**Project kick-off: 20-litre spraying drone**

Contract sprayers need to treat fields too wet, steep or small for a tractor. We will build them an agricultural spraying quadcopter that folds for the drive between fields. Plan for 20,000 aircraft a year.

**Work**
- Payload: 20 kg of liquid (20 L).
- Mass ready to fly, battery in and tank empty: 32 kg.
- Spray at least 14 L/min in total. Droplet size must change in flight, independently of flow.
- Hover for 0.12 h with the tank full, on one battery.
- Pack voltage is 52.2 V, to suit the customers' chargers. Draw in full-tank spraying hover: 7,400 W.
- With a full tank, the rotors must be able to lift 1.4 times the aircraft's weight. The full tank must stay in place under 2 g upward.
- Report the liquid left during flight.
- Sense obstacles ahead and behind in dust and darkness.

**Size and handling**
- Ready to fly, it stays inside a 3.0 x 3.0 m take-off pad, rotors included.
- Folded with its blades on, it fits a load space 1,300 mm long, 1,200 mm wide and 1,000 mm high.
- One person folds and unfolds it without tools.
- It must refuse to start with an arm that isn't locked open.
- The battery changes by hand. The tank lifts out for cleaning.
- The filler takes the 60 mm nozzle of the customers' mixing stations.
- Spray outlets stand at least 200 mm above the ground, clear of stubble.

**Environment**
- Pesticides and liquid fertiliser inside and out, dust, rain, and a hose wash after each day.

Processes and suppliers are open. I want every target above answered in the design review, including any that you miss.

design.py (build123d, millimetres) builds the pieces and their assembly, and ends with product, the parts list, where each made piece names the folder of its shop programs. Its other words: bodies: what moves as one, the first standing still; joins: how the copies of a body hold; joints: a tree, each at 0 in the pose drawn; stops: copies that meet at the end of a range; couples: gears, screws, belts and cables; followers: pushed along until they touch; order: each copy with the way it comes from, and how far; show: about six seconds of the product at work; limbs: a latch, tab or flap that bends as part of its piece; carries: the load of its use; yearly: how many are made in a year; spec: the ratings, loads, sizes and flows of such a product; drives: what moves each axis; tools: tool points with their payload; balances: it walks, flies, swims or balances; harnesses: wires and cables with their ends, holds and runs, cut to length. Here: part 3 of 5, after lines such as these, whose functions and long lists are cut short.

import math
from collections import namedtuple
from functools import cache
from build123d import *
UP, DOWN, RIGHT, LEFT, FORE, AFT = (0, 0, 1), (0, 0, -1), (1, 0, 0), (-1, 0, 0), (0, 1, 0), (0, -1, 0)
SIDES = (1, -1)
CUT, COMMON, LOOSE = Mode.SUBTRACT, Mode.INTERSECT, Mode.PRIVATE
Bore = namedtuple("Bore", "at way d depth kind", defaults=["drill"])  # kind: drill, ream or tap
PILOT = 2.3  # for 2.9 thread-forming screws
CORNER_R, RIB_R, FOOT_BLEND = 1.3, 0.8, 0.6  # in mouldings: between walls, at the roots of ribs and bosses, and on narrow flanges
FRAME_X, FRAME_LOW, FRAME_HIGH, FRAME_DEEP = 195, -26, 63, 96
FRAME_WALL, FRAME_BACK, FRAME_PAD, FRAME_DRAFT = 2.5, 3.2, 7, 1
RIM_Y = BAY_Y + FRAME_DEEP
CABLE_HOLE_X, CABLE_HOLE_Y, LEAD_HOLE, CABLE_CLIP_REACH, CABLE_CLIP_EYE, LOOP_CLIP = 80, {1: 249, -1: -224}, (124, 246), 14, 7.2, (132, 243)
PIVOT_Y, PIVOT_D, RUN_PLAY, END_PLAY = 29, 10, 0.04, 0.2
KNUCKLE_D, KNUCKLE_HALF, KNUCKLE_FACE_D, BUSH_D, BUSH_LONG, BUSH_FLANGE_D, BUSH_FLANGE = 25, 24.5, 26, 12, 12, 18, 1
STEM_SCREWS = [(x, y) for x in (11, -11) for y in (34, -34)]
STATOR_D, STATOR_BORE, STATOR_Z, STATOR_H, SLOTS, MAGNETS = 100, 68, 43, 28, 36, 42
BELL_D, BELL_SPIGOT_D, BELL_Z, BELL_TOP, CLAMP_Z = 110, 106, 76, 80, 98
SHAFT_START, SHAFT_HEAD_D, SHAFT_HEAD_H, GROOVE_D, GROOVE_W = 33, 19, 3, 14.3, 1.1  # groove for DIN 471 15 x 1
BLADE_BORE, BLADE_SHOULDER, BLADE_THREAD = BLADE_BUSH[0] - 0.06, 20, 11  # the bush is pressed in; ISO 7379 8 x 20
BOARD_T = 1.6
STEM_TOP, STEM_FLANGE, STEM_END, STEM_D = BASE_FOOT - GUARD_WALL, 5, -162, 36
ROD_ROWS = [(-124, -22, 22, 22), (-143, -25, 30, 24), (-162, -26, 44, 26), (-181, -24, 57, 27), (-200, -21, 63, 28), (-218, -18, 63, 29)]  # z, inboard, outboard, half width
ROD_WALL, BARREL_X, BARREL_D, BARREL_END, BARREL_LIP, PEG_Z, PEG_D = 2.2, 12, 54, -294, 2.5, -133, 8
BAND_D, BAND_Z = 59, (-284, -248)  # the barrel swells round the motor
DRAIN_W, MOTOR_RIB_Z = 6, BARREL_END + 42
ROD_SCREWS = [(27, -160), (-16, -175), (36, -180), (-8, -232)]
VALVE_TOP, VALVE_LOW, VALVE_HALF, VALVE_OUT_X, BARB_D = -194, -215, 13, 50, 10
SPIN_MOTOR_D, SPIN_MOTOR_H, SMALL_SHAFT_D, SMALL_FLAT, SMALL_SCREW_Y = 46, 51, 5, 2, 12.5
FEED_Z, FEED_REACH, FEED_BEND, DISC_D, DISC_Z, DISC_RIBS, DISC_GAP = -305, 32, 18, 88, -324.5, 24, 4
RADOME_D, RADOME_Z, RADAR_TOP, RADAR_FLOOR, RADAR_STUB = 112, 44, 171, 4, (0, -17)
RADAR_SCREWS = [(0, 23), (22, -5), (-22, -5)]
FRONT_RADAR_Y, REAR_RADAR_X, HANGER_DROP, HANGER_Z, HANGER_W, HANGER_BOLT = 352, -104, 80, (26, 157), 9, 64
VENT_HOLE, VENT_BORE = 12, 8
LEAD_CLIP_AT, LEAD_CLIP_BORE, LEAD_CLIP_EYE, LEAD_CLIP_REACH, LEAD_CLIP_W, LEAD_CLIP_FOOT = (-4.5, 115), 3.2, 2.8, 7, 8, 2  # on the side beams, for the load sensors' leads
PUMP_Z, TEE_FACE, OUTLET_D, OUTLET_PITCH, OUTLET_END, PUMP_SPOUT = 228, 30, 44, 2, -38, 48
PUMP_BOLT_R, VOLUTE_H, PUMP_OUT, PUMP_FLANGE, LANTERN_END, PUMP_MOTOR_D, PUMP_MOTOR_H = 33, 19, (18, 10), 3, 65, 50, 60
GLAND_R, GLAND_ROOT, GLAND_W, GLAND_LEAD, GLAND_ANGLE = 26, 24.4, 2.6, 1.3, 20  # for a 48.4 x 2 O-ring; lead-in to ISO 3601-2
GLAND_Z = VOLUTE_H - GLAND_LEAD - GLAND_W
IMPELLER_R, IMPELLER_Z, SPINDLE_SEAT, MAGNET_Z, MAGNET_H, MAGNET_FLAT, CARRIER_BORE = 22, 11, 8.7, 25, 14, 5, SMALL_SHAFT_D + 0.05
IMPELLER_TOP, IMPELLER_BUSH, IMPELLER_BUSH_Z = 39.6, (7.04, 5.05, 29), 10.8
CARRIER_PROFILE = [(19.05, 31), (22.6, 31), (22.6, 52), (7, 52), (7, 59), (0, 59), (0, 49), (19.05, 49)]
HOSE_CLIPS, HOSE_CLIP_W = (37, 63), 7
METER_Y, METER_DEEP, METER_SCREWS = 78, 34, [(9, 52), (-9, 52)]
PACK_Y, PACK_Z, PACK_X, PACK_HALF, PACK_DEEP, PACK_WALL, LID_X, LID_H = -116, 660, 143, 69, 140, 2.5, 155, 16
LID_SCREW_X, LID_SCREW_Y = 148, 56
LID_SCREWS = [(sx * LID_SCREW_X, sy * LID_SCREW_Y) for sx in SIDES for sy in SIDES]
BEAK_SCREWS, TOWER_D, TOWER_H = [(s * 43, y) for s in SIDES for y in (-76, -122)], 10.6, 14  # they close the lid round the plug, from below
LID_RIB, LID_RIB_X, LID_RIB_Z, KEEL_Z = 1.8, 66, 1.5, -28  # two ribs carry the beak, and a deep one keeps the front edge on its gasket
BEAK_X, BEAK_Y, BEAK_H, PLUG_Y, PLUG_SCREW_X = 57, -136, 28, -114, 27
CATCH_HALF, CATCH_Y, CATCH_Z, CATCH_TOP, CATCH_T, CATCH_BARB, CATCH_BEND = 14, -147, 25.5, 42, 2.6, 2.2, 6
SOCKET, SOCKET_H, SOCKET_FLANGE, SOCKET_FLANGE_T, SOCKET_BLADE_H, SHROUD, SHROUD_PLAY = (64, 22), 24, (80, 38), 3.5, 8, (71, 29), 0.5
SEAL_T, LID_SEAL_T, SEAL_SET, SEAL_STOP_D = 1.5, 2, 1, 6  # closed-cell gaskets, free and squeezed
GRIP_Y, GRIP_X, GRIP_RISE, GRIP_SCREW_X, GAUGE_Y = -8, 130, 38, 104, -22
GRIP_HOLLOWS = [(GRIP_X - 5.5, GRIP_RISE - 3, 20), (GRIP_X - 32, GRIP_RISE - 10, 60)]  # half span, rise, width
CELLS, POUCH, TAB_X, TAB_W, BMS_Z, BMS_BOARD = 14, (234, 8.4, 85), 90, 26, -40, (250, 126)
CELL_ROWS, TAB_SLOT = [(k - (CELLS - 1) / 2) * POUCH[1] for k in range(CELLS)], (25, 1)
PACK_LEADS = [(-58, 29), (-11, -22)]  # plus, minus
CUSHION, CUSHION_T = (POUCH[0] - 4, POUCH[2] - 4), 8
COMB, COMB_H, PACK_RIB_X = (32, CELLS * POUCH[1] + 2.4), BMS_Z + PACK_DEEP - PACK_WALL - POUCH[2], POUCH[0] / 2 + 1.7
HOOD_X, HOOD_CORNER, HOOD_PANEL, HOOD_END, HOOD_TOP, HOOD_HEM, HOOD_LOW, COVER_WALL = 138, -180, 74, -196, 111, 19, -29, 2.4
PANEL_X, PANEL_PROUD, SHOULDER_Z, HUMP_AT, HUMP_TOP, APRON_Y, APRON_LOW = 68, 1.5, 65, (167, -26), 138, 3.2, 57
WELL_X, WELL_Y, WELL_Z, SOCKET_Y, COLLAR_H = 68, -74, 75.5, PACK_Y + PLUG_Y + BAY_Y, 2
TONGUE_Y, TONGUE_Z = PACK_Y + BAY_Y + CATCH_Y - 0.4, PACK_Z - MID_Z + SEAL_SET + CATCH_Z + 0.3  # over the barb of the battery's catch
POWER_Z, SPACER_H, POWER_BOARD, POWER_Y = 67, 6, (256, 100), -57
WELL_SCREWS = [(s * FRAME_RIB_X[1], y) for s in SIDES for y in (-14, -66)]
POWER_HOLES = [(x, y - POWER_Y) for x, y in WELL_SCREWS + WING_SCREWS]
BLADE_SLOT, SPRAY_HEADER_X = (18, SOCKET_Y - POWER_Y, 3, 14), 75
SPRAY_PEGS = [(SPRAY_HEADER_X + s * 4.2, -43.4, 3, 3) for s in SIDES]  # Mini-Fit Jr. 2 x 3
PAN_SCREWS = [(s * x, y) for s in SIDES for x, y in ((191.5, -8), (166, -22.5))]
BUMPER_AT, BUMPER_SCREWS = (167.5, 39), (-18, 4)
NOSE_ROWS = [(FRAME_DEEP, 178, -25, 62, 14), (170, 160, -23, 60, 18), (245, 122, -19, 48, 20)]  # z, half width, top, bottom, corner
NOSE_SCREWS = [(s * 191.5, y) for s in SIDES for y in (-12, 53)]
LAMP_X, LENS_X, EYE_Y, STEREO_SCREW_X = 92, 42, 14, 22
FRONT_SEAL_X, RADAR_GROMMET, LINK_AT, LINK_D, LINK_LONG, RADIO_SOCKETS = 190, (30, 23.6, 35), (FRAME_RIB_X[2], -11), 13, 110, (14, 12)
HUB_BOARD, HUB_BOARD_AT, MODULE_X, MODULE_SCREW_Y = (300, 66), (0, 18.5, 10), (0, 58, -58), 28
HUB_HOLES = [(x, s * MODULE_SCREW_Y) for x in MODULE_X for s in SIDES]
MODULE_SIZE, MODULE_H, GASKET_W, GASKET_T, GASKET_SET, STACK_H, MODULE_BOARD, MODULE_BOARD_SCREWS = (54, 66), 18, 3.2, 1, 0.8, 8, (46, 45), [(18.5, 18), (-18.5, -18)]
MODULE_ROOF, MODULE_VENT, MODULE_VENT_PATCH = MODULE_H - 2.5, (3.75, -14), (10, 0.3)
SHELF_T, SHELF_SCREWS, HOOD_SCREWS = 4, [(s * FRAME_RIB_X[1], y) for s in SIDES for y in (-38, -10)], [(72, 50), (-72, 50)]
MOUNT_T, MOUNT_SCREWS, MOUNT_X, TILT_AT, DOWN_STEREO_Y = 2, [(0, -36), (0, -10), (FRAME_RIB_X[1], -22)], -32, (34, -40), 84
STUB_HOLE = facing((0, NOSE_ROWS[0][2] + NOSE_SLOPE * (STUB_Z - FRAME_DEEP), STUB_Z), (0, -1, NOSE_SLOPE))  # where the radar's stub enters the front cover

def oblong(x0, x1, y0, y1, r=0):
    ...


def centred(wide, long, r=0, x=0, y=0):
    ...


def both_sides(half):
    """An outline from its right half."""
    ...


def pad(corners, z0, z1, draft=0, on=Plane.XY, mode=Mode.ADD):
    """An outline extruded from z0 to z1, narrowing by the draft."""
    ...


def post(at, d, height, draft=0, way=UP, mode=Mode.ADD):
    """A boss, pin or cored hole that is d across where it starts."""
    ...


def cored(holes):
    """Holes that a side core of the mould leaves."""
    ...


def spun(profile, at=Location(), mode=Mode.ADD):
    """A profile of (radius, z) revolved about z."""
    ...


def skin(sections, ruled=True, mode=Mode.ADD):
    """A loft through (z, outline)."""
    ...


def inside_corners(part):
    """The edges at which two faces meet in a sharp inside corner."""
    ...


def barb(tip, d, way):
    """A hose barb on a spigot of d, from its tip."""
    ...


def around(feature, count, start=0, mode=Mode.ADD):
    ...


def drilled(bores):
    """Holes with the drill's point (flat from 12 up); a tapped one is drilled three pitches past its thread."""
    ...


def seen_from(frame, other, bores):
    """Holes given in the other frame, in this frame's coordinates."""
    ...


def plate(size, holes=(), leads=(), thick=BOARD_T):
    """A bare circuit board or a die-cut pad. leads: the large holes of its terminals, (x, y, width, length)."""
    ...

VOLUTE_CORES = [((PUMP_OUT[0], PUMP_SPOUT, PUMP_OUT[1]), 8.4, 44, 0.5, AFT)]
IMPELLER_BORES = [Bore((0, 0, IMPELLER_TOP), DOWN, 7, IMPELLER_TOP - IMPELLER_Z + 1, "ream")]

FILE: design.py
PUMP_BOLTS = [(PUMP_BOLT_R, 0), (-PUMP_BOLT_R, 0), (0, PUMP_BOLT_R), (0, -PUMP_BOLT_R)]  # two close the pump, two hold it to the tee


def pump_flange(z, thick):
    pad([(x * 1.33, y * 1.33, 12) for x, y in (PUMP_BOLTS[k] for k in (0, 2, 1, 3))], z, z + thick)
    for x, y in PUMP_BOLTS:
        post((x, y, z), 3.2, thick, mode=CUT)


def make_pump_volute():
    (x, z), mouth = PUMP_OUT, GLAND_R + GLAND_LEAD * math.tan(math.radians(GLAND_ANGLE))
    with BuildPart() as volute:
        spun([(0, -7), (10.8, -7), (11, 0), (27.8, 0), (28, z), (27.8, VOLUTE_H), (0, VOLUTE_H)])
        post((x, 0, z), 12, PUMP_SPOUT, way=FORE)
        barb((x, PUMP_SPOUT, z), 12, AFT)
        for k, (bx, by) in enumerate(PUMP_BOLTS):
            for end in (0, VOLUTE_H):
                post((bx, by, z), 7.4, abs(end - z), 1, (0, 0, end - z))
                pad(centred(*((6, 3) if bx else (3, 6)), 0, bx * 0.88, by * 0.88), z, end, 1)
            cored([((bx, by, z), 3.2 if by else PILOT - 0.1, abs(end - z), -0.7, (0, 0, end - z)) for end in (0, VOLUTE_H)])
        spun([(0, -7), (8.8, -7), (9, 3), (24.4, 3, 1), (24.6, GLAND_Z), (GLAND_R, GLAND_Z),
              (GLAND_R, GLAND_Z + GLAND_W, 1), (mouth, VOLUTE_H, 0.2), (mouth + 1, VOLUTE_H), (mouth + 1, VOLUTE_H + 1), (0, VOLUTE_H + 1)], mode=CUT)  # the O-ring goes in greased
        cored(VOLUTE_CORES)
        spun([(2.4, -7), (4.4, -7), (4.2, SPINDLE_SEAT), (2.6, SPINDLE_SEAT)])  # takes the spindle's nose and the impeller's thrust
        around(pad(oblong(3.5, 9.6, -0.9, 0.9), -7, 2.5, 0.8, mode=LOOSE), 3)
    return volute.part


def make_pump_cup():
    """Closed between the two magnet rings, so that no shaft needs a seal. Its shoulder keeps the O-ring out of the volute's lead-in."""
    top = VOLUTE_H + PUMP_FLANGE
    with BuildPart() as cup:
        pump_flange(VOLUTE_H, PUMP_FLANGE)
        spun([(0, VOLUTE_H), (22.8, VOLUTE_H), (22.9, GLAND_Z - 0.1), (GLAND_ROOT, GLAND_Z - 0.1, 0.4), (GLAND_ROOT, GLAND_Z + GLAND_W), (GLAND_R - 0.15, GLAND_Z + GLAND_W),
              (GLAND_R - 0.15, top), (13.8, top), (13.55, 42), (4.6, 42), (4.5, 48), (0, 48)])
        post((0, 0, VOLUTE_H), 24.4, 21, 0.6, mode=CUT)
        post((0, 0, 40), 4.94, 6, mode=CUT)
    return cup.part


def impeller_moulding():
    with BuildPart() as impeller:
        spun([(3.1, IMPELLER_Z), (IMPELLER_R, IMPELLER_Z), (IMPELLER_R, 13.5), (7.4, 13.5), (7.2, MAGNET_Z), (5.99, MAGNET_Z), (5.85, IMPELLER_TOP), (3.35, IMPELLER_TOP)])
        pad(oblong(MAGNET_FLAT - 0.15, 8, -5, 5), IMPELLER_TOP, MAGNET_Z, 0.55, mode=CUT)  # keys the magnet
        around(pad([(9, -1), (15, 1, 8), (20, 7), (18.6, 8), (14, 2.6, 6), (8.6, 0.8)], IMPELLER_Z, 3.8, 1, mode=LOOSE), 6)
    return impeller.part


def make_impeller():
    """Its carbon bush takes the thrust and the side pull of the magnets."""
    with BuildPart() as impeller:
        add(impeller_moulding())
        drilled(IMPELLER_BORES)
    return impeller.part


def make_pump_lantern():
    foot = VOLUTE_H + PUMP_FLANGE
    with BuildPart() as lantern:
        pump_flange(foot, PUMP_FLANGE)
        post((0, 0, foot), 52, LANTERN_END - foot, 1)
        post((0, 0, foot), 47, LANTERN_END - foot - 3, 1, mode=CUT)
        fillet(inside_corners(lantern.part), CORNER_R)
        for y, d in ((0, 14.1), (SMALL_SCREW_Y, 3.4), (-SMALL_SCREW_Y, 3.4)):
            post((0, y, LANTERN_END), d, 3, way=DOWN, mode=CUT)
    return lantern.part


def make_magnet_carrier():
    with BuildPart() as carrier:
        spun(CARRIER_PROFILE)
        flatted_hole(0, LANTERN_END, CARRIER_BORE)
    return carrier.part


def flatted_hole(z0, z1, d, mode=CUT, draft=0):
    """For a small motor's shaft."""
    with BuildSketch(Plane.XY.offset(z0)) as section:
        Circle(d / 2)
        split(bisect_by=Plane.YZ.offset(SMALL_FLAT + (d - SMALL_SHAFT_D) / 2), keep=Keep.BOTTOM)
    extrude(section.sketch, z1 - z0, taper=-draft, mode=mode)


# Atomizers

FEED_CORES = [((FEED_REACH, 0, FEED_Z), 7, 16, 0.6, LEFT)]
STEM_BORES = [Bore((0, STEM_D / 2, PEG_Z), AFT, PEG_D, STEM_D + 1)]


def stem_moulding():
    r = STEM_D / 2
    with BuildPart() as stem:
        pad(centred(40, 80, 8), STEM_TOP, STEM_TOP - STEM_FLANGE, 1)
        spun([(0, STEM_TOP), (r, STEM_TOP), (r - 0.93, STEM_END), (0, STEM_END)])
        post((0, 0, STEM_TOP), STEM_D - 6, STEM_TOP - STEM_END, 0.55, DOWN, CUT)
        for x, y in STEM_SCREWS:
            post((x, y, STEM_TOP), 3.4, STEM_FLANGE, way=DOWN, mode=CUT)
    return stem.part


def make_atomizer_stem():
    with BuildPart() as stem:
        add(stem_moulding())
        drilled(STEM_BORES)
    return stem.part


def rod_body(wall=0, seat=0):
    """The atomizer's rod: it swells outboard round the valve, above the motor's barrel."""
    ends, step = {0: -wall, len(ROD_ROWS) - 1: wall}, ROD_ROWS[-1][0]
    with BuildPart() as rod:
        skin([(z + ends.get(k, 0), oblong(x0 + wall, x1 - wall, wall - half, half - wall, half - wall - 1)) for k, (z, x0, x1, half) in enumerate(ROD_ROWS)], False)
        for s in SIDES:
            pad(oblong(-40, 90, step - 9, step + wall + seat + 0.4), s * 32, 0, 0.6, Plane.XZ, CUT)  # draft on the step
        post((BARREL_X, 0, BARREL_END + wall), BARREL_D - 2 * wall, step - BARREL_END + 2)
        r, (low, high) = BAND_D / 2 - wall, BAND_Z
        spun([(r - 4, low - 5), (r, low), (r, high), (r - 4, high + 5)], Pos(BARREL_X, 0))
    return rod.part


def rod_openings(mode):
    """For the stem, the motor with its pilot and screws, the valve's outlet, and the water that comes down the stem."""
    post((0, 0, STEM_TOP), STEM_D, STEM_TOP - STEM_END, 0.52, DOWN, mode)
    post((BARREL_X, 0, BARREL_END + 10), SPIN_MOTOR_D + 0.1, SPIN_MOTOR_H - 7, mode=mode)
    for x, d in ((0, 14.2), (SMALL_SCREW_Y, 3.4), (-SMALL_SCREW_Y, 3.4)):
        post((BARREL_X + x, 0, BARREL_END - 1), d, 5, mode=mode)
    post((VALVE_OUT_X, 0, VALVE_LOW - 4), BARB_D + 0.4, 5, mode=mode)
    for z in (MOTOR_RIB_Z, BARREL_END + 1.5):
        pad(oblong(BARREL_X + SPIN_MOTOR_D / 2 - 1, BARREL_X + BARREL_D / 2 + 0.5, -DRAIN_W / 2, DRAIN_W / 2), z - 3, z + 3, mode=mode)


@cache
def rod_half():
    """Wall, ribs and bosses, which both halves of the rod have."""
    across, top = (0, 1, 0), ROD_ROWS[0][0]
    with BuildPart() as half:
        add(rod_body())
        with BuildPart(mode=CUT):
            add(rod_body(ROD_WALL, 0.5))  # the valve sits on the step
            for x, z in ((-40, top - 1.5), (-40, STEM_END + 2), (22, VALVE_TOP + 1.3), (-40, MOTOR_RIB_Z), (-40, BARREL_END + BARREL_LIP - 1.4)):
                pad(oblong(x, 80, z - 1.5, z + 1.5), -32, 0, 0.6, Plane.XZ, CUT)  # ribs that hold stem, valve and motor
            for x in (2, 42):
                pad(oblong(x - 1, x + 1, VALVE_LOW + 3, VALVE_TOP - 3.5), -32, -VALVE_HALF, 0.6, Plane.XZ, CUT)
            for x, z in ROD_SCREWS:
                post((x, 0, z), 9.4, 32, -0.6, across, CUT)
        split(bisect_by=Plane((0, 0, 0), z_dir=across))
        fillet(inside_corners(half.part).filter_by(GeomType.CIRCLE, reverse=True), RIB_R)
    return half.part


def make_rod_shell(side):
    """Half of the rod; the screws go in from side 1."""
    across, top = (0, side, 0), ROD_ROWS[0][0]
    with BuildPart() as shell:
        add(rod_half())
        if side < 0:
            mirror(about=Plane.XZ, mode=Mode.REPLACE)
        for z0, z1 in ((top - 0.3, top + 9), (BARREL_END - 9, BARREL_END + 0.3)):
            pad(oblong(-40, 90, z0, z1), -side * 32, 0, 0.5, Plane.XZ, CUT)  # draft on the ends
        rod_openings(CUT)
        post((0, side * 21.5, PEG_Z), PEG_D, 6.5, 1, (0, -side, 0))  # keys the stem
        post((0, side * 15, PEG_Z), PEG_D - 4, 5, 1, across, CUT)
        for x, z in ROD_SCREWS:
            post((x, 0, z), 3.2 if side > 0 else PILOT, 12, way=across, mode=CUT)
            post((x, 3 if side > 0 else -10.5, z), 6, 30, -0.6, across, CUT)
        fillet(inside_corners(shell.part).filter_by(GeomType.CIRCLE), 0.2)  # as much as the screws' heads leave
    return shell.part


def make_feed_head():
    with BuildPart() as head:
        spun([(0, BARREL_END), (21.8, BARREL_END), (22, FEED_Z), (21.7, DISC_Z + DISC_GAP + 1), (0, DISC_Z + DISC_GAP + 1)])
        post((0, 0, FEED_Z), BARB_D, FEED_REACH, way=RIGHT)
        barb((FEED_REACH, 0, FEED_Z), BARB_D, LEFT)
        post((0, 0, BARREL_END - 3), 38, 30, -1, DOWN, CUT)
        fillet(inside_corners(head.part).group_by(Axis.Z)[-1], CORNER_R)
        cored(FEED_CORES)
        for x, d in ((0, 14.1), (SMALL_SCREW_Y, 3.4), (-SMALL_SCREW_Y, 3.4)):
            post((x, 0, BARREL_END), d, 3, way=DOWN, mode=CUT)
    return head.part


def make_spray_disc():
    """Liquid falls into the middle and is flung out between the ribs, over a notched rim."""
    r = DISC_D / 2
    with BuildPart() as disc:
        spun([(1.7, DISC_Z - 2.5), (r, DISC_Z - 2.5), (r, DISC_Z), (5.2, DISC_Z, 1), (5, DISC_Z + 10), (1.7, DISC_Z + 10)])
        around(pad(oblong(23, r - 2, -0.8, 0.8), DISC_Z, DISC_Z + DISC_GAP, 1, mode=LOOSE), DISC_RIBS)
        around(pad([(r - 2, 0), (r + 1, -3), (r + 1, 3)], DISC_Z - 3, DISC_Z + 1, mode=LOOSE), DISC_RIBS, 180 / DISC_RIBS, CUT)
        flatted_hole(DISC_Z, DISC_Z + 10, SMALL_SHAFT_D + 0.04, draft=0.6)
    return disc.part


def make_disc_cover():
    return ring(DISC_D - 2, 47, 2)


# Battery

PACK_MOUTH = centred(2 * (PACK_X - PACK_WALL), 2 * (PACK_HALF - PACK_WALL) - 2, 6.5)
CATCH_BACK = [(CATCH_Y + 1.5, 0, 2), (CATCH_Y, CATCH_Z - 8), (CATCH_Y - CATCH_BARB, CATCH_Z - 0.6)]  # spring leaf and lead-in
CATCH_SIDE = [  # with the barb, the thumb pad and the foot on the lid's rim
    *CATCH_BACK, (CATCH_Y - CATCH_BARB, CATCH_Z), (CATCH_Y, CATCH_Z), (CATCH_Y + 0.2, CATCH_TOP, 1), (CATCH_Y + CATCH_T - 0.2, CATCH_TOP, 1), (CATCH_Y + CATCH_T + 0.2, CATCH_Z - 8),
    (CATCH_Y + CATCH_T + 1.5, 3.2, 1.5), (BEAK_Y + 1.5, 3.2), (BEAK_Y + 1.5, 0)]


def make_battery_case():
    floor = PACK_WALL - PACK_DEEP
    with BuildPart() as case:
        pad(centred(2 * PACK_X, 2 * PACK_HALF - 2, 9), 0, -PACK_DEEP, 0.6)
        fillet(case.edges().group_by(Axis.Z)[0], CORNER_R + PACK_WALL)
        pad(lid_plan(), 0, -3)
        for s in SIDES:
            pad(oblong(s * (PACK_X - 4), s * (PACK_X + 7), -1.9, 1.9), -3, -115, 0.5)  # runs in the rail
        fillet(inside_corners(case.part), RIB_R)
        for x, y in LID_SCREWS:
            post((x, y, -3), 7, 9, 1, DOWN)
            post((x, y, 0), SEAL_STOP_D, SEAL_SET)
            post((x, y, SEAL_SET), PILOT, 11, way=DOWN, mode=CUT)
        pad(PACK_MOUTH, 0, floor, 0.6, mode=CUT)
        fillet(inside_corners(case.part).group_by(Axis.Z)[0], CORNER_R)
        for s in SIDES:
            pad(centred(3.2, 2 * PACK_HALF - 6, 0, s * PACK_RIB_X), floor, BMS_Z, 0.5)  # holds the cells, carries the board
        fillet(inside_corners(case.part).filter_by_position(Axis.Z, floor - 1, BMS_Z - 1), RIB_R)
        pad(round_shroud(0.4), 0, -3, mode=CUT)
        for x, y in BEAK_SCREWS:
            post((x, y, 0), TOWER_D, TOWER_H, 1)
            post((x, y, TOWER_H), 3.2, PACK_WALL, way=DOWN, mode=CUT)
            post((x, y, TOWER_H - PACK_WALL), 6, TOWER_H + 1, -1, DOWN, CUT)
    return case.part


def round_shroud(gap):
    return centred(SHROUD[0] + 2 * gap, SHROUD[1] + 2 * gap, 4 + gap, 0, PLUG_Y)


def gasket(plan, openings, thick=SEAL_T):
    """Openings are outlines or (x, y, d)"""
    with BuildPart() as foam:
        pad(plan, 0, thick)
        for opening in openings:
            if isinstance(opening, list):
                pad(opening, 0, thick, mode=CUT)
            else:
                post((*opening[:2], 0), opening[2], thick, mode=CUT)
    return foam.part


def lid_gasket_cuts():
    """It stays inside the lid's edge, and also closes round the plug."""
    return lid_plan(0.5), [PACK_MOUTH, round_shroud(-0.3), *((x, y, SEAL_STOP_D) for x, y in LID_SCREWS), *((x, y, TOWER_D) for x, y in BEAK_SCREWS)]


def make_lid_gasket():
    return gasket(*lid_gasket_cuts(), LID_SEAL_T)


def make_tab_comb():
    """Stands on the cells, keeps their tabs apart and funnels them into the board"""
    wide, neck = TAB_W + 1.6, COMB_H - 3.5
    rows = (0, POUCH[1] - 1.8, CORNER_R), (neck, POUCH[1] - 2.2, CORNER_R), (COMB_H - 1, TAB_SLOT[1] + 0.3, 0.5), (COMB_H, TAB_SLOT[1] + 0.2, 0.5)  # z, gap, corner
    with BuildPart() as comb:
        pad(centred(*COMB, 2), 0, COMB_H, 0.5)
        with BuildPart(mode=LOOSE) as funnel:
            skin([(z, centred(wide - z / COMB_H, gap, r)) for z, gap, r in rows])
            fillet(funnel.edges().filter_by_position(Axis.Z, neck - 0.1, neck + 0.1), RIB_R)
        with GridLocations(0, POUCH[1], 1, CELLS):
            add(funnel.part, mode=CUT)
    return comb.part


def lid_plan(wall=0):
    return both_sides([(BEAK_X - wall, BEAK_Y + wall, 12 - wall), (BEAK_X + 6 - wall, wall - PACK_HALF, 3 + wall), (LID_X - wall, wall - PACK_HALF, 8 - wall), (LID_X - wall, PACK_HALF - wall, 8 - wall)])


def lid_body(wall=0, mode=Mode.ADD):
    pad(lid_plan(wall), 0, LID_H - wall, 3, mode=mode)
    skin([(z - wall, oblong(wall - x, x - wall, y0 + wall, y1 - wall, 10 - wall)) for z, x, y0, y1 in ((LID_H, BEAK_X - 2, BEAK_Y + 2, -48), (BEAK_H, BEAK_X - 6, BEAK_Y + 4, -62))], mode=mode)

def make_battery_lid():
    with BuildPart() as lid:
        lid_body()
        fillet(inside_corners(lid.part), CORNER_R)
        for x, y in LID_SCREWS:
            pad(centred(26, 20, 5, math.copysign(LID_X - 15, x), y), LID_H, LID_H + 1.5, 10)  # corner guards
        pad(oblong(-CATCH_HALF, CATCH_HALF, BEAK_Y + 5, -74, 2), BEAK_H, BEAK_H + 1, 10)
        lid_body(PACK_WALL, CUT)
        for z in (BEAK_H - PACK_WALL, LID_H - PACK_WALL):
            fillet(inside_corners(lid.part).filter_by_position(Axis.Z, z - 0.1, z + 0.1), CORNER_R)
        for s in SIDES:
            pad(centred(2.2, COMB[1], 0, s * PACK_RIB_X), LID_H - PACK_WALL, BMS_Z + BOARD_T - SEAL_SET, 0.5)  # holds board, combs and cells down
            pad(centred(LID_RIB, 2 * PACK_HALF - PACK_WALL - 1, 0, s * LID_RIB_X), LID_H - PACK_WALL, LID_RIB_Z, 0.5)
        for half, z in ((LID_SCREW_X, LID_RIB_Z), (PACK_RIB_X, KEEL_Z)):
            pad(centred(2 * half, LID_RIB, 0, 0, LID_SCREW_Y), LID_H - PACK_WALL, z, 0.5)
        fillet(inside_corners(lid.part).filter_by_position(Axis.Z, BMS_Z, LID_H - PACK_WALL + 0.1), RIB_R)
        for x, y in BEAK_SCREWS:
            post((x, y, TOWER_H - SEAL_SET), 6.4, BEAK_H - TOWER_H, -1)
            post((x, y, TOWER_H - SEAL_SET), PILOT + 0.1, 11.5, 0.5, mode=CUT)
        for x, y in LID_SCREWS:
            post((x, y, 0), 9.6, LID_H - 1, -1)
            post((x, y, 0), 3.2, 4, mode=CUT)
            post((x, y, 3.5), 6, LID_H, -1, mode=CUT)
        for x, y, d in [(0, GAUGE_Y, 12), *((s * GRIP_SCREW_X, GRIP_Y, 3.2) for s in SIDES)]:
            post((x, y, LID_H), d, PACK_WALL, way=DOWN, mode=CUT)
        for s in SIDES:
            post((s * PLUG_SCREW_X, PLUG_Y, BEAK_H), 3.4, PACK_WALL, way=DOWN, mode=CUT)
        with BuildPart():
            pad(CATCH_SIDE, -20, 20, on=Plane.YZ)
            pad(oblong(-CATCH_HALF, CATCH_HALF, -160, -60), 0, CATCH_TOP, 0.8, mode=COMMON)
    return lid.part


def arch(half, rise, wide, mode=Mode.ADD):
    """A circular segment that stands on z = 0, with draft on its flanks."""
    with BuildPart() as segment:
        with BuildSketch(Plane.XZ):
            with BuildLine():
                ThreePointArc((-half, 0), (0, rise), (half, 0))
                Line((half, 0), (-half, 0))
            make_face()
        extrude(amount=wide, both=True)
        pad(centred(2 * half + 20, wide), 0, rise + 1, 2, mode=COMMON)
    add(segment.part, mode=mode)


def make_battery_handle():
    with BuildPart() as handle:
        arch(GRIP_X, GRIP_RISE, 26)
        arch(*GRIP_HOLLOWS[0], CUT)
        fillet(inside_corners(handle.part), CORNER_R)
        arch(*GRIP_HOLLOWS[1], CUT)
        for s in SIDES:
            post((s * GRIP_SCREW_X, 0, 0), 6.4, 14, -1)
            post((s * GRIP_SCREW_X, 0, 0), PILOT, 11.5, mode=CUT)
        arch(GRIP_X, GRIP_RISE, 40, COMMON)
    return handle.part


def make_battery_board():
    return plate(BMS_BOARD, leads=[(s * TAB_X, y, *TAB_SLOT) for s in SIDES for y in CELL_ROWS] + [(x + 7 * s, y, 4.4, 4.4) for x, y in PACK_LEADS for s in SIDES])


def make_cell_cushion():
    return plate(CUSHION, thick=CUSHION_T)


# Tail

def hood_plan(wall=0):
    return both_sides([(HOOD_PANEL - wall / 8, HOOD_END + wall, 40), (HOOD_X - wall, HOOD_CORNER + wall * 0.8, 25 - wall), (HOOD_X - wall, 40, 25 - wall)])


def tail_body(wall=0):
    """Hood with its raised middle panel, shoulders and antenna humps, with the well for the battery's beak."""
    with BuildPart() as tail:
        pad(hood_plan(wall), HOOD_LOW - 12, HOOD_TOP - wall, 0.8)
        fillet(tail.edges().group_by(Axis.Z)[-1], 21 - wall)
        with BuildPart() as panel:
            pad(oblong(wall - PANEL_X, PANEL_X - wall, HOOD_END - PANEL_PROUD + wall, WELL_Y + 12), HOOD_LOW - 12, HOOD_TOP + PANEL_PROUD - wall, 0.8)
            fillet(panel.edges().group_by(Axis.Z)[-1].sort_by(Axis.Y)[0], 21 + PANEL_PROUD - wall)
        rows = ((SHOULDER_Z - 2, 192.8, -44, 189, -97), (SHOULDER_Z + 9, 192.5, -44, 188, -95), (SHOULDER_Z + 36 - wall, 190, -36, 130, -72))
        skin([(z, both_sides([(x1 - wall, y1 + wall, 9 - wall), (x0 - wall, y0 + wall / 2, 14), (x0 - wall, 20, 5)])) for z, x0, y0, x1, y1 in rows])
        root = [] if wall else [(22.1, rows[-1][0] - 0.1), (21.1, rows[-1][0] + 0.1, RIB_R)]
        for s in SIDES:
            spun([(0, SHOULDER_Z + 12), (22.5 - wall, SHOULDER_Z + 12), *root, (19 - wall, HUMP_TOP - wall, 7 - wall), (0, HUMP_TOP - wall)], Pos(s * HUMP_AT[0], HUMP_AT[1]))
        with BuildPart(mode=CUT) as well:
            pad(oblong(-WELL_X - 6 - wall, WELL_X + 6 + wall, WELL_Y - 6 - wall, 70, 12 + wall), HOOD_TOP + PANEL_PROUD, WELL_Z - wall, 9)
            fillet(well.edges().group_by(Axis.Z)[0], CORNER_R + wall)
        pad(oblong(-260, 260, -260, APRON_Y + 1.4 - wall), HOOD_LOW - 12, HUMP_TOP, 0.8, mode=COMMON)  # the apron sheds water past the frame
    return tail.part


def tail_hem(mode):
    """What lies under the cover's stepped lower edge."""
    pad([(90, APRON_LOW), (-1, APRON_LOW), (-2, SHOULDER_Z), (-FRAME_DEEP - 3.5, SHOULDER_Z), (-FRAME_DEEP - 11, -80), (90, -80)], -260, 260, on=Plane.YZ, mode=mode)
    for s in SIDES:
        pad([(s * (HOOD_X - 8), APRON_LOW), (s * (HOOD_X - 6), SHOULDER_Z), (s * 260, SHOULDER_Z), (s * 260, APRON_LOW)][::-s], -90, 3, on=Plane.XZ, mode=mode)  # over the horns
    tab = [(76, HOOD_LOW), (78, HOOD_LOW - 10), (96, HOOD_LOW - 10), (98, HOOD_LOW)]
    pad(both_sides([*tab, (102, HOOD_LOW), (HOOD_X - 5, HOOD_HEM), (260, HOOD_HEM), (260, -80)])[::-1], 0, 260, on=Plane.XZ, mode=mode)


def round_socket(gap, y=SOCKET_Y):
    return centred(SOCKET[0] + 2 * gap, SOCKET[1] + 2 * gap, 3 + gap, 0, y)


def make_tail_cover():
    with BuildPart() as cover:
        add(tail_body())
        add(tail_body(COVER_WALL), mode=CUT)
        tail_hem(CUT)
        fillet([edge for edge in inside_corners(cover.part) if edge.center().Y > -1 or abs(edge.center().X) < WELL_X + 12], CORNER_R)  # behind the apron, round the well and along the panel
        fillet([edge for edge in inside_corners(cover.part) if HOOD_X - 5.5 < abs(edge.center().X) < HOOD_X], CORNER_R)  # between hood and shoulders
        for x, y in WELL_SCREWS:
            post((x, y, WELL_Z - 1), 7, WELL_Z - 1 - POWER_Z - BOARD_T, 1, DOWN)
            post((x, y, WELL_Z), 3.4, 10, way=DOWN, mode=CUT)
        fillet(inside_corners(cover.part).filter_by_position(Axis.Z, WELL_Z - COVER_WALL - 0.1, WELL_Z), RIB_R)
        pad(oblong(-CATCH_HALF, CATCH_HALF, WELL_Y - 8, TONGUE_Y, 1.5), TONGUE_Z, HOOD_TOP + PANEL_PROUD, 1)
        pad(round_socket(2.3), WELL_Z, WELL_Z + COLLAR_H, 2)  # the collar takes the socket's side loads
        pad(round_socket(0.25), WELL_Z - COVER_WALL, WELL_Z + COLLAR_H, -0.6, mode=CUT)
        fillet(inside_corners(cover.part).filter_by_position(Axis.Z, WELL_Z - 0.1, WELL_Z + 0.1), RIB_R)
    return cover.part


def socket_gasket_cuts():
    return centred(*SOCKET_FLANGE, 4), [round_socket(0, 0)]


def make_socket_gasket():
    return gasket(*socket_gasket_cuts())


def trough(wall=0, mode=Mode.ADD):
    section = both_sides([(98 - wall / 2, FRAME_LOW + 1 + wall, 6), (HOOD_X - 7 - wall, HOOD_HEM + wall / 2, 6), (HOOD_X - 7 - wall, FRAME_HIGH + 10 * wall)])
    return pad(section, FRAME_DEEP, -HOOD_END, 0.8, mode=mode)


def chins(wall=0, mode=Mode.ADD):
    """The wedges under the corner bumpers."""
    rows = ((FRAME_DEEP, 14.5, 192, 2, 140, -22), (FRAME_DEEP + 28 - wall, 13.5, 178, 3, 136, -9))  # z, top, tip, its underside, foot, its height
    skin([(z, both_sides([(foot - wall / 4, low + wall, 8), (tip - wall, under + wall * 0.6, 3.5 - wall), (tip - wall, top - wall, 3.5 - wall)])) for z, top, tip, under, foot, low in rows], mode=mode)


def make_tail_pan():
    """Closes the rear frame's corners and the hood's underside."""
    with BuildPart() as pan:
        pad(oblong(-FRAME_X, FRAME_X, FRAME_LOW, FRAME_HIGH, 4), FRAME_DEEP, FRAME_DEEP + COVER_WALL)
        trough()
        chins()
        trough(COVER_WALL, CUT)
        chins(COVER_WALL, CUT)
        fillet(inside_corners(pan.part).group_by(Axis.Z)[-2], RIB_R)  # inside the chins
        pad(both_sides([(210, FRAME_DEEP), (210, 152), (HOOD_X - 18, -HOOD_CORNER - 6), (HOOD_PANEL, -HOOD_END - 5)]), -70, 40, on=Plane.XZ, mode=COMMON)
        fillet([edge for edge in inside_corners(pan.part).group_by(Axis.Z, tol_digits=1)[0] if abs(edge.center().X) > HOOD_X], FOOT_BLEND)
        for x, y in [*PAN_SCREWS, *((s * (BUMPER_AT[0] + x), BUMPER_AT[1]) for s in SIDES for x in BUMPER_SCREWS)]:
            post((x, y, FRAME_DEEP), 4, COVER_WALL, mode=CUT)
    return pan.part


def bumper_body(wall=0, mode=Mode.ADD):
    rows = ((0, 31, 24), (14, 30.5, 23.5), (24, 27.5, 22), (31 - wall / 2, 21, 19.5), (36 - wall, 11, 15))  # z, reach outboard, half height
    skin([(z, oblong(wall - 29 + z / 30, x - wall, wall - half, half - wall, 9 - wall)) for z, x, half in rows], mode=mode)


def make_corner_bumper():
    with BuildPart() as bumper:
        bumper_body()
        bumper_body(COVER_WALL, CUT)
        for x in BUMPER_SCREWS:
            post((x, 0, 0), 5.2, 34, -0.7)
            post((x, 0, 0), PILOT + 0.1, 12, 0.6, mode=CUT)
    return bumper.part


def make_power_board():
    return plate(POWER_BOARD, POWER_HOLES, [(s * x, *rest) for s in SIDES for x, *rest in (BLADE_SLOT, *SPRAY_PEGS)])


# Nose

MODULE_BORES = [*(Bore((0, s * MODULE_SCREW_Y, 0), UP, 3.4, MODULE_H + 1) for s in SIDES), Bore((*MODULE_VENT, MODULE_ROOF), UP, 3.4, 3),  # the barometer breathes here
                *(Bore((x, y, STACK_H + BOARD_T - GASKET_SET), UP, 3, 5.5, "tap") for x, y in MODULE_BOARD_SCREWS)]
NOSE_BORES = seen_from(Location(), STUB_HOLE, [Bore((0, 0, 0), DOWN, RADAR_GROMMET[0], COVER_WALL + 1)])
HOOD_ROWS = [(SHELF_T, 178, 70, 122, 148), (34, 160, 62, 108, 140), (52, 118, 50, 80, 130)]  # z, half width, where it turns in, half width at the tip, tip
HOOD_OPENING, HOOD_EYE = (oblong(-200, 200, -90, -27), 0, 60, 3), ((0, FRONT_RADAR_Y - RIM_Y, 40), RADOME_D + 1.5, 20, -1)  # toward the tank; round the radar
SHELF_PLAN = both_sides([(20, -22, 3), (20, -47, 3), (62, -47, 3), (62, 10, 10), (82, 38, 5), (82, 62, 5), (30, 104, 10)])
SHELF_HOLES = [*((x, y, 4.5) for x, y in SHELF_SCREWS), *((x, y + FRONT_RADAR_Y - RIM_Y, 4.5) for x, y in RADAR_SCREWS), (0, RADAR_STUB[1] + FRONT_RADAR_Y - RIM_Y, 26)]
SHELF_BORES = [Bore((x, y, SHELF_T), DOWN, 4, SHELF_T + 2, "tap") for x, y in HOOD_SCREWS]
MOUNT_PLAN = [(MOUNT_X + 4, -46, 3), (62, -46, 3), (62, 0, 10), (30, 40, 10), (30, 98, 3), (MOUNT_X + 4, 98, 3)]
MOUNT_HOLES = [*((x, y, 4.5) for x, y in MOUNT_SCREWS), *((s * STEREO_SCREW_X, DOWN_STEREO_Y, 3.4) for s in SIDES)]
MOUNT_TAB, MOUNT_DROP, TILT_SCREW = 36, 56, 9


def nose_body(wall=0, mode=Mode.ADD):
    skin([(z - wall * (z > 200), oblong(wall - x, x - wall, y0 + wall, y1 - wall, r - wall)) for z, x, y0, y1, r in NOSE_ROWS], mode=mode)


def front_cover_moulding():
    low, high = FRAME_LOW + 0.3, FRAME_HIGH - 0.3
    with BuildPart() as cover:
        pad(oblong(-FRAME_X, FRAME_X, low, high, 4), FRAME_DEEP - SEAL_SET, FRAME_DEEP + COVER_WALL, 0.5)
        pad(centred(2 * FRONT_SEAL_X + SEAL_SET, 200), FRAME_DEEP - SEAL_SET, FRAME_DEEP, mode=CUT)  # the ends stand on the frame and set the gasket's squeeze
        fillet(inside_corners(cover.part), SEAL_SET / 2)
        nose_body()
        nose_body(COVER_WALL, CUT)
        fillet(inside_corners(cover.part).group_by(Axis.Z)[-1], CORNER_R)
        fillet(inside_corners(cover.part), FOOT_BLEND)
        for x, y in NOSE_SCREWS:
            post((x, y, FRAME_DEEP - SEAL_SET), 4, COVER_WALL + SEAL_SET, mode=CUT)
        for s in SIDES:
            for x, d in ((LAMP_X, 30.2), (LENS_X, 14.5), (STEREO_SCREW_X, 3.4)):
                post((s * x, EYE_Y, NOSE_ROWS[-1][0]), d, COVER_WALL, way=DOWN, mode=CUT)
    return cover.part


def make_front_cover():
    with BuildPart() as cover:
        add(front_cover_moulding())
        drilled(NOSE_BORES)
    return cover.part


def front_gasket_cuts():
    return oblong(-FRONT_SEAL_X, FRONT_SEAL_X, FRAME_LOW, FRAME_HIGH, 1), [oblong(8 - FRONT_SEAL_X, FRONT_SEAL_X - 8, FRAME_LOW + 4, FRAME_HIGH - 4, 8)]


def make_front_gasket():
    return gasket(*front_gasket_cuts())


def nose_hood_body(wall=0, mode=Mode.ADD):
    skin([(z - wall * (z > 50), both_sides([(x0 - wall, -60, 5), (x0 - wall, y0, 60), (x1 - wall, y1 - wall, 25)])) for z, x0, y0, x1, y1 in HOOD_ROWS], mode=mode)


def make_nose_hood():
    with BuildPart() as hood:
        nose_hood_body()
        nose_hood_body(COVER_WALL, CUT)
        pad(*HOOD_OPENING, mode=CUT)
        fillet(inside_corners(hood.part), COVER_WALL)
        post(*HOOD_EYE, mode=CUT)
        for x, y in HOOD_SCREWS:
            post((x, y, SHELF_T), 12.5, HOOD_ROWS[-1][0] - SHELF_T - 1, -1)
            post((x, y, SHELF_T), 4.5, 3, mode=CUT)
            post((x, y, SHELF_T + COVER_WALL), 8.6, 50, -1, mode=CUT)
        fillet(inside_corners(hood.part).group_by(Axis.Z)[-1], RIB_R)
    return hood.part


def make_radar_shelf():
    with BuildPart() as shelf:
        pad(SHELF_PLAN, 0, SHELF_T)
        for x, y, d in SHELF_HOLES:
            post((x, y, 0), d, SHELF_T, mode=CUT)
        drilled(SHELF_BORES)
    return shelf.part


def make_camera_bracket():
    t, y = MOUNT_T, TILT_AT[0]
    with BuildPart() as bracket:
        pad(MOUNT_PLAN, 0, -t)
        tab = [(MOUNT_X + 5, 0), (MOUNT_X - t, 0, 2 * t), (MOUNT_X - t, -MOUNT_DROP), (MOUNT_X, -MOUNT_DROP), (MOUNT_X, -t, t), (MOUNT_X + 5, -t)]
        pad(tab, -y - MOUNT_TAB / 2, -y + MOUNT_TAB / 2, on=Plane.XZ)
        for hx, hy, d in MOUNT_HOLES:
            post((hx, hy, 0), d, t, way=DOWN, mode=CUT)
        for s in SIDES:
            post((MOUNT_X, y + s * TILT_SCREW, TILT_AT[1]), 3.4, t, way=LEFT, mode=CUT)
    return bracket.part


def gasket_window(wall):
    """Waisted round the module's two screws."""
    x, y, neck = MODULE_SIZE[0] / 2 - wall, MODULE_SIZE[1] / 2 - wall, MODULE_SCREW_Y - wall - 1.7
    return both_sides([(wall + 1.7, -neck, 2.5), (wall + 1.7, -y, 1.5), (x, -y, 2), (x, y, 2), (wall + 1.7, y, 1.5), (wall + 1.7, neck, 2.5)])


def module_casting():
    with BuildPart() as case:
        pad(centred(*MODULE_SIZE, 4), 0, MODULE_H, 1.2)
        pad(centred(MODULE_SIZE[0] - 4.4, MODULE_SIZE[1] - 4.4, 2), 0, MODULE_ROOF, 2, mode=CUT)
        for s in SIDES:
            post((0, s * MODULE_SCREW_Y, 0), 7.2, MODULE_H - 2, -2.5)
        for x, y in MODULE_BOARD_SCREWS:
            post((x, y, MODULE_H - 2), 7, MODULE_H - 2 - STACK_H - BOARD_T + GASKET_SET, 3, DOWN)
        for k in range(-3, 4):
            pad(centred(2.4, 60 if k else 44, 0, 7.5 * k), MODULE_H, MODULE_H + 8, 3)
    return case.part


def make_module_case():
    with BuildPart() as case:
        add(module_casting())
        drilled(MODULE_BORES)
    return case.part


def make_module_gasket():
    with BuildPart() as gasket:
        pad(centred(*MODULE_SIZE, 4), 0, GASKET_T)
        pad(gasket_window(GASKET_W), 0, GASKET_T, mode=CUT)
        for s in SIDES:
            post((0, s * MODULE_SCREW_Y, 0), 3.2, GASKET_T, mode=CUT)
    return gasket.part


def make_cable_board():
    return plate(HUB_BOARD, HUB_HOLES)


def make_module_board():
    return plate(MODULE_BOARD, MODULE_BOARD_SCREWS)


# Standard parts

def ring(outside, inside, high):
    with BuildPart() as washer:
        post((0, 0, 0), outside, high)
        post((0, 0, 0), inside, high, mode=CUT)
    return washer.part


def screw(profile, key):
    """A screw from its half section, with a hexagon socket."""
    top = profile[-1][1]
    with BuildPart() as bolt:
        spun(profile)
        with BuildSketch(Plane.XY.offset(top)):
            RegularPolygon(key / 2, 6, major_radius=False)
        extrude(amount=-0.55 * top, mode=CUT)
    return bolt.part


def cap_screw(d, length):
    r, key = {3: (2.75, 2.5), 4: (3.5, 3), 5: (4.25, 4), 6: (5, 5)}[d]
    return screw([(0, -length), (d / 2, -length), (d / 2, 0), (r, 0), (r, d), (0, d)], key)


def button_screw(d, length):
    r, key = {3: (2.85, 2), 4: (3.8, 2.5), 5: (4.75, 3), 6: (5.25, 4)}[d]
    return screw([(0, -length), (d / 2, -length), (d / 2, 0), (r, 0), (r, 0.15 * d), (0.45 * d, 0.55 * d), (0, 0.55 * d)], key)


def tapping_screw(d, length):
    return screw([(0, -length), (d / 2, 0.8 * d - length), (d / 2, 0), (0.95 * d, 0), (0.95 * d, 0.45 * d), (0.6 * d, 0.8 * d), (0, 0.8 * d)], 2)


def make_pivot_screw():
    return screw([(0, -12), (3, -12), (3, 0), (6.8, 0), (6.8, 1.2), (5, 1.2), (2.7, 3.3), (0, 3.3)], 4)


def make_pivot_bush():
    r, seat = PIVOT_D / 2, BUSH_D / 2 + 0.02
    with BuildPart() as bush:
        spun([(r, BUSH_FLANGE, 0.6), (BUSH_FLANGE_D / 2, BUSH_FLANGE, 0.5), (BUSH_FLANGE_D / 2, 0), (seat, 0), (seat, BUSH_FLANGE - BUSH_LONG, 0.5), (r, BUSH_FLANGE - BUSH_LONG, 0.3)])
    return bush.part


def make_blade_bolt():
    end = -BLADE_SHOULDER - BLADE_THREAD
    return screw([(0, end), (3, end), (3, -BLADE_SHOULDER), (3.98, -BLADE_SHOULDER), (3.98, 0), (6.5, 0), (6.5, 5.5), (0, 5.5)], 4)


def lock_nut(d):
    flats, hexagon, high = {3: (5.5, 2.4, 4), 4: (7, 3.2, 5), 5: (8, 2.5, 2.5), 6: (10, 5.2, 7)}[d]
    with BuildPart() as nut:
        with BuildSketch():
            RegularPolygon(flats / 2, 6, major_radius=False)
        extrude(amount=hexagon)
        post((0, 0, 0), 0.9 * flats, high)
        post((0, 0, 0), d, high, mode=CUT)
    return nut.part


def make_circlip():
    with BuildPart() as clip:
        post((0, 0.4, 0), GROOVE_D + 3.6, 1)
        pad(oblong(-5, 5, -10.7, -5, 1), 0, 1)
        post((0, 0, 0), GROOVE_D, 1, mode=CUT)
        pad(oblong(-1.6, 1.6, -12, 0), 0, 1, mode=CUT)
        for s in SIDES:
            post((s * 3.3, -8.6, 0), 1.7, 1, mode=CUT)
    return clip.part


def grommet(hole, bore, flange):
    """Seated in a wall that lies under z = 0."""
    r, groove, rim, low = bore / 2, hole / 2, flange / 2, -FRAME_WALL
    with BuildPart() as rubber:
        spun([(r, 2, 0.8), (rim, 2, 0.8), (rim, 0), (groove, 0), (groove, low), (rim, low), (rim, low - 2, 0.8), (r, low - 2, 0.8)])
    return rubber.part


BLIND_RIVET_D = 4  # body diameter
BLIND_RIVET_GRIP = 5.1  # tray and tube
BLIND_RIVET_HEAD = 8.4  # head diameter
BLIND_RIVET_RIM = 0.59  # thickness of the head's rim, over the sheet
BLIND_RIVET_CROWN = 1.7  # height of the head over the sheet
BLIND_RIVET_SINK = 0.0  # depth of the 120 degree countersink, 0 for a dome head
BLIND_RIVET_BULB = 5.8  # diameter of the set blind end
BLIND_RIVET_MANDREL = 2.45  # mandrel diameter


def make_blind_rivet_body():
    bore, back = BLIND_RIVET_MANDREL / 2, -BLIND_RIVET_GRIP
    with BuildPart() as body:
        with BuildSketch(Plane.XZ):
            with BuildLine():
                Polyline((BLIND_RIVET_HEAD / 2, BLIND_RIVET_RIM), (BLIND_RIVET_HEAD / 2, 0), (BLIND_RIVET_D / 2, -BLIND_RIVET_SINK), (BLIND_RIVET_D / 2, back))
                Spline((BLIND_RIVET_D / 2, back), (BLIND_RIVET_BULB / 2, back - 0.4 * BLIND_RIVET_D), (0.54 * BLIND_RIVET_D, back - BLIND_RIVET_D), tangents=((1, 0), (-0.2, -1)))  # swollen by the mandrel
                Polyline((0.54 * BLIND_RIVET_D, back - BLIND_RIVET_D), (bore, back - BLIND_RIVET_D), (bore, BLIND_RIVET_CROWN))
                ThreePointArc((bore, BLIND_RIVET_CROWN), (0.32 * BLIND_RIVET_HEAD, BLIND_RIVET_RIM + 0.72 * (BLIND_RIVET_CROWN - BLIND_RIVET_RIM)), (BLIND_RIVET_HEAD / 2, BLIND_RIVET_RIM))
            make_face()
        revolve(axis=Axis.Z)
    return body.part


def make_blind_rivet_mandrel():
    top, tail = 0.3 * BLIND_RIVET_CROWN, -BLIND_RIVET_GRIP - BLIND_RIVET_D
    with BuildPart() as mandrel:
        with Locations((0, 0, (top + tail) / 2)):
            Cylinder(BLIND_RIVET_MANDREL / 2, top - tail)  # broken off inside the head
        with Locations((0, 0, tail - 0.2 * BLIND_RIVET_D)):
            Cylinder(0.46 * BLIND_RIVET_D, 0.4 * BLIND_RIVET_D)
        fillet(mandrel.edges().group_by(Axis.Z)[0], 0.25 * BLIND_RIVET_D)
    return mandrel.part


def make_hose_clip():
    with BuildPart() as clip:
        post((0, 0, 0), 18, HOSE_CLIP_W)
        for s in SIDES:
            pad(centred(8, 0.8, 0, 11, 3 * s), 0, HOSE_CLIP_W)  # ears for the pliers
        post((0, 0, 0), 16.4, HOSE_CLIP_W, mode=CUT)
    return clip.part


def make_cable_clip():
    with BuildPart() as clip:
        post((0, -5, CABLE_CLIP_EYE), 14.4, 10, way=FORE)
        pad(oblong(0, 19, -5, 5), 0, 2.6)
        post((0, -5, CABLE_CLIP_EYE), 12, 10, way=FORE, mode=CUT)
        post((CABLE_CLIP_REACH, 0, 0), 4.4, 3, mode=CUT)
    return clip.part


def make_lead_clip():
    eye, half = (0, -LEAD_CLIP_W / 2, LEAD_CLIP_EYE), LEAD_CLIP_W / 2
    with BuildPart() as clip:
        post(eye, 2 * LEAD_CLIP_EYE, LEAD_CLIP_W, way=FORE)
        pad(oblong(0, LEAD_CLIP_REACH + half, -half, half), 0, LEAD_CLIP_FOOT)
        post(eye, LEAD_CLIP_BORE, LEAD_CLIP_W, way=FORE, mode=CUT)
        post((LEAD_CLIP_REACH, 0, 0), 3.4, LEAD_CLIP_FOOT, mode=CUT)
    return clip.part


# Bought units

def make_stator():
    with BuildPart() as stator:
        post((0, 0, STATOR_Z), STATOR_BORE + 8, STATOR_H)
        post((0, 0, STATOR_Z), STATOR_BORE + 0.04, STATOR_H, mode=CUT)
        r = STATOR_D / 2
        around(pad([(37, -1.6), (r - 1.5, -1.6), (r - 0.2, -3.5), (r - 0.2, 3.5), (r - 1.5, 1.6), (37, 1.6)], STATOR_Z, STATOR_Z + STATOR_H, mode=LOOSE), SLOTS)
        around(pad(oblong(39, r - 2.5, -3, 3), STATOR_Z - 3.5, STATOR_Z + STATOR_H + 3.5, mode=LOOSE), SLOTS)  # coils
        pad(centred(19, 6.5, 2, 0, -41.5), STATOR_Z - 11, STATOR_Z)  # bullet sockets of the phases
    return stator.part


def make_magnet_ring():
    with BuildPart() as rotor:
        post((0, 0, STATOR_Z - 1), BELL_D, BELL_Z - STATOR_Z + 1)
        post((0, 0, STATOR_Z - 1), BELL_SPIGOT_D, BELL_Z - STATOR_Z + 1, mode=CUT)
        around(pad(oblong(STATOR_D / 2 + 0.5, BELL_SPIGOT_D / 2 + 0.5, -3, 3), STATOR_Z, STATOR_Z + STATOR_H, mode=LOOSE), MAGNETS)
    return rotor.part


def small_motor(d, high):
    """A sealed brushless motor's case, behind its mounting face at z = 0."""
    with BuildPart() as case:
        spun([(2.55, -2), (7, -2), (7, 0), (d / 2, 0), (d / 2, high, 3), (0, high), (0, high - 12), (12.2, high - 12), (12.2, 8), (2.55, 8)])
        for s in SIDES:
            post((0, s * SMALL_SCREW_Y, 0), 3, 7, mode=CUT)
    return case.part


def small_rotor(high, reach, tapped=False):
    with BuildPart() as rotor:
        spun([(0, -reach), (2.5, -reach), (2.5, 8.1), (12, 8.1), (12, high - 12.1), (0, high - 12.1)])
        pad(oblong(SMALL_FLAT, 4, -3, 3), -reach, 10 - reach, mode=CUT)
        if tapped:
            post((0, 0, -reach), 3, 8, mode=CUT)
    return rotor.part


def make_impeller_magnet():
    with BuildPart() as magnet:
        add(ring(22, 11.9, MAGNET_H))
        pad(oblong(MAGNET_FLAT, 8, -5, 5), 0, MAGNET_H)
    return magnet.part


def make_spindle():
    with BuildPart() as spindle:
        spun([(0, 5), (2.5, 5), (2.5, SPINDLE_SEAT), (4, SPINDLE_SEAT), (4, 10.7), (2.5, 10.7), (2.5, 46), (0, 46)])
    return spindle.part


def make_valve():
    # Shut at rest, drawn open
    middle = (VALVE_TOP + VALVE_LOW) / 2
    with BuildPart() as valve:
        pad(oblong(-9, VALVE_OUT_X + 8, -VALVE_HALF, VALVE_HALF, 11), VALVE_LOW, VALVE_TOP)
        post((BARREL_X + 2, 0, VALVE_LOW), 24, 24, way=DOWN)  # coil
        post((0, 0, VALVE_TOP), 7, 12)
        post((VALVE_OUT_X, 0, VALVE_LOW), BARB_D, 20, way=DOWN)
        barb((VALVE_OUT_X, 0, VALVE_LOW - 20), BARB_D, UP)
        post((0, 0, middle), 5, 30, mode=CUT)
        post((-3, 0, middle), 7.5, VALVE_OUT_X + 7, way=RIGHT, mode=CUT)
        post((VALVE_OUT_X, 0, middle), 7, 40, way=DOWN, mode=CUT)
    return valve.part


def make_feed_hose():
    bow = BARREL_X + FEED_REACH + FEED_BEND + 2
    with BuildPart() as hose:
        with BuildLine(Plane.XZ) as path:
            FilletPolyline((VALVE_OUT_X, VALVE_LOW - 5), (VALVE_OUT_X, VALVE_LOW - 28), (bow, FEED_Z + 28), (bow, FEED_Z), (BARREL_X + 23, FEED_Z), radius=FEED_BEND)
        with BuildSketch(Plane(path.line @ 0, z_dir=path.line % 0)):
            Circle(BARB_D / 2 + 3)
            Circle(BARB_D / 2 - 0.2, mode=CUT)
        sweep(path=path.line)
    return hose.part


def make_flow_meter():
    x, middle = TEE_FACE + PUMP_OUT[1], METER_Y + METER_DEEP / 2
    with BuildPart() as meter:
        pad(oblong(-55, 55, METER_Y, METER_Y + METER_DEEP, 5), -29, 29)
        pad(oblong(-16, 16, 45, METER_Y + 1), 2.2, 9)
        for s in SIDES:
            post((s * x, METER_Y, -s * PUMP_OUT[0]), 12, 22, way=AFT)
            barb((s * x, METER_Y - 22, -s * PUMP_OUT[0]), 12, FORE)
            post((s * x, middle, 29), 7, 12)
            post((s * x, middle + 4, -s * PUMP_OUT[0]), 8, 50, way=AFT, mode=CUT)
            post((s * x, middle, -s * PUMP_OUT[0]), 5, 70, mode=CUT)
            post((s * 24, METER_Y + METER_DEEP, 0), 3, 8, way=AFT, mode=CUT)
        for hx, hy in METER_SCREWS:
            post((hx, hy, 0), 4, 10, mode=CUT)
    return meter.part


def make_spray_adapter():
    with BuildPart() as box:
        pad(centred(76, 44, 5), 0, 20)
        for s in SIDES:
            post((s * 24, 0, 0), 3.4, 20, mode=CUT)
    return box.part


def make_level_switch():
    with BuildPart() as switch:
        spun([(0, -14), (5, -11), (5, 0), (7.5, 0), (7.5, 10), (0, 10)])
    return switch.part


def make_cap_vent():
    """Lets in 24 L/min at 0.4 kPa."""
    r, bore = VENT_HOLE / 2, VENT_BORE / 2
    with BuildPart() as vent:
        spun([(bore, -7), (r - 0.4, -7), (r + 0.6, -3.4), (r, -3.4), (r, 0), (11, 0), (10, 5, 2), (0, 5), (0, 3.5), (bore, 3.5)])  # its duckbill is drawn open
        around(pad(oblong(0, 12, -2.5, 2.5), 1, 3.2, mode=LOOSE), 4, mode=CUT)
    return vent.part
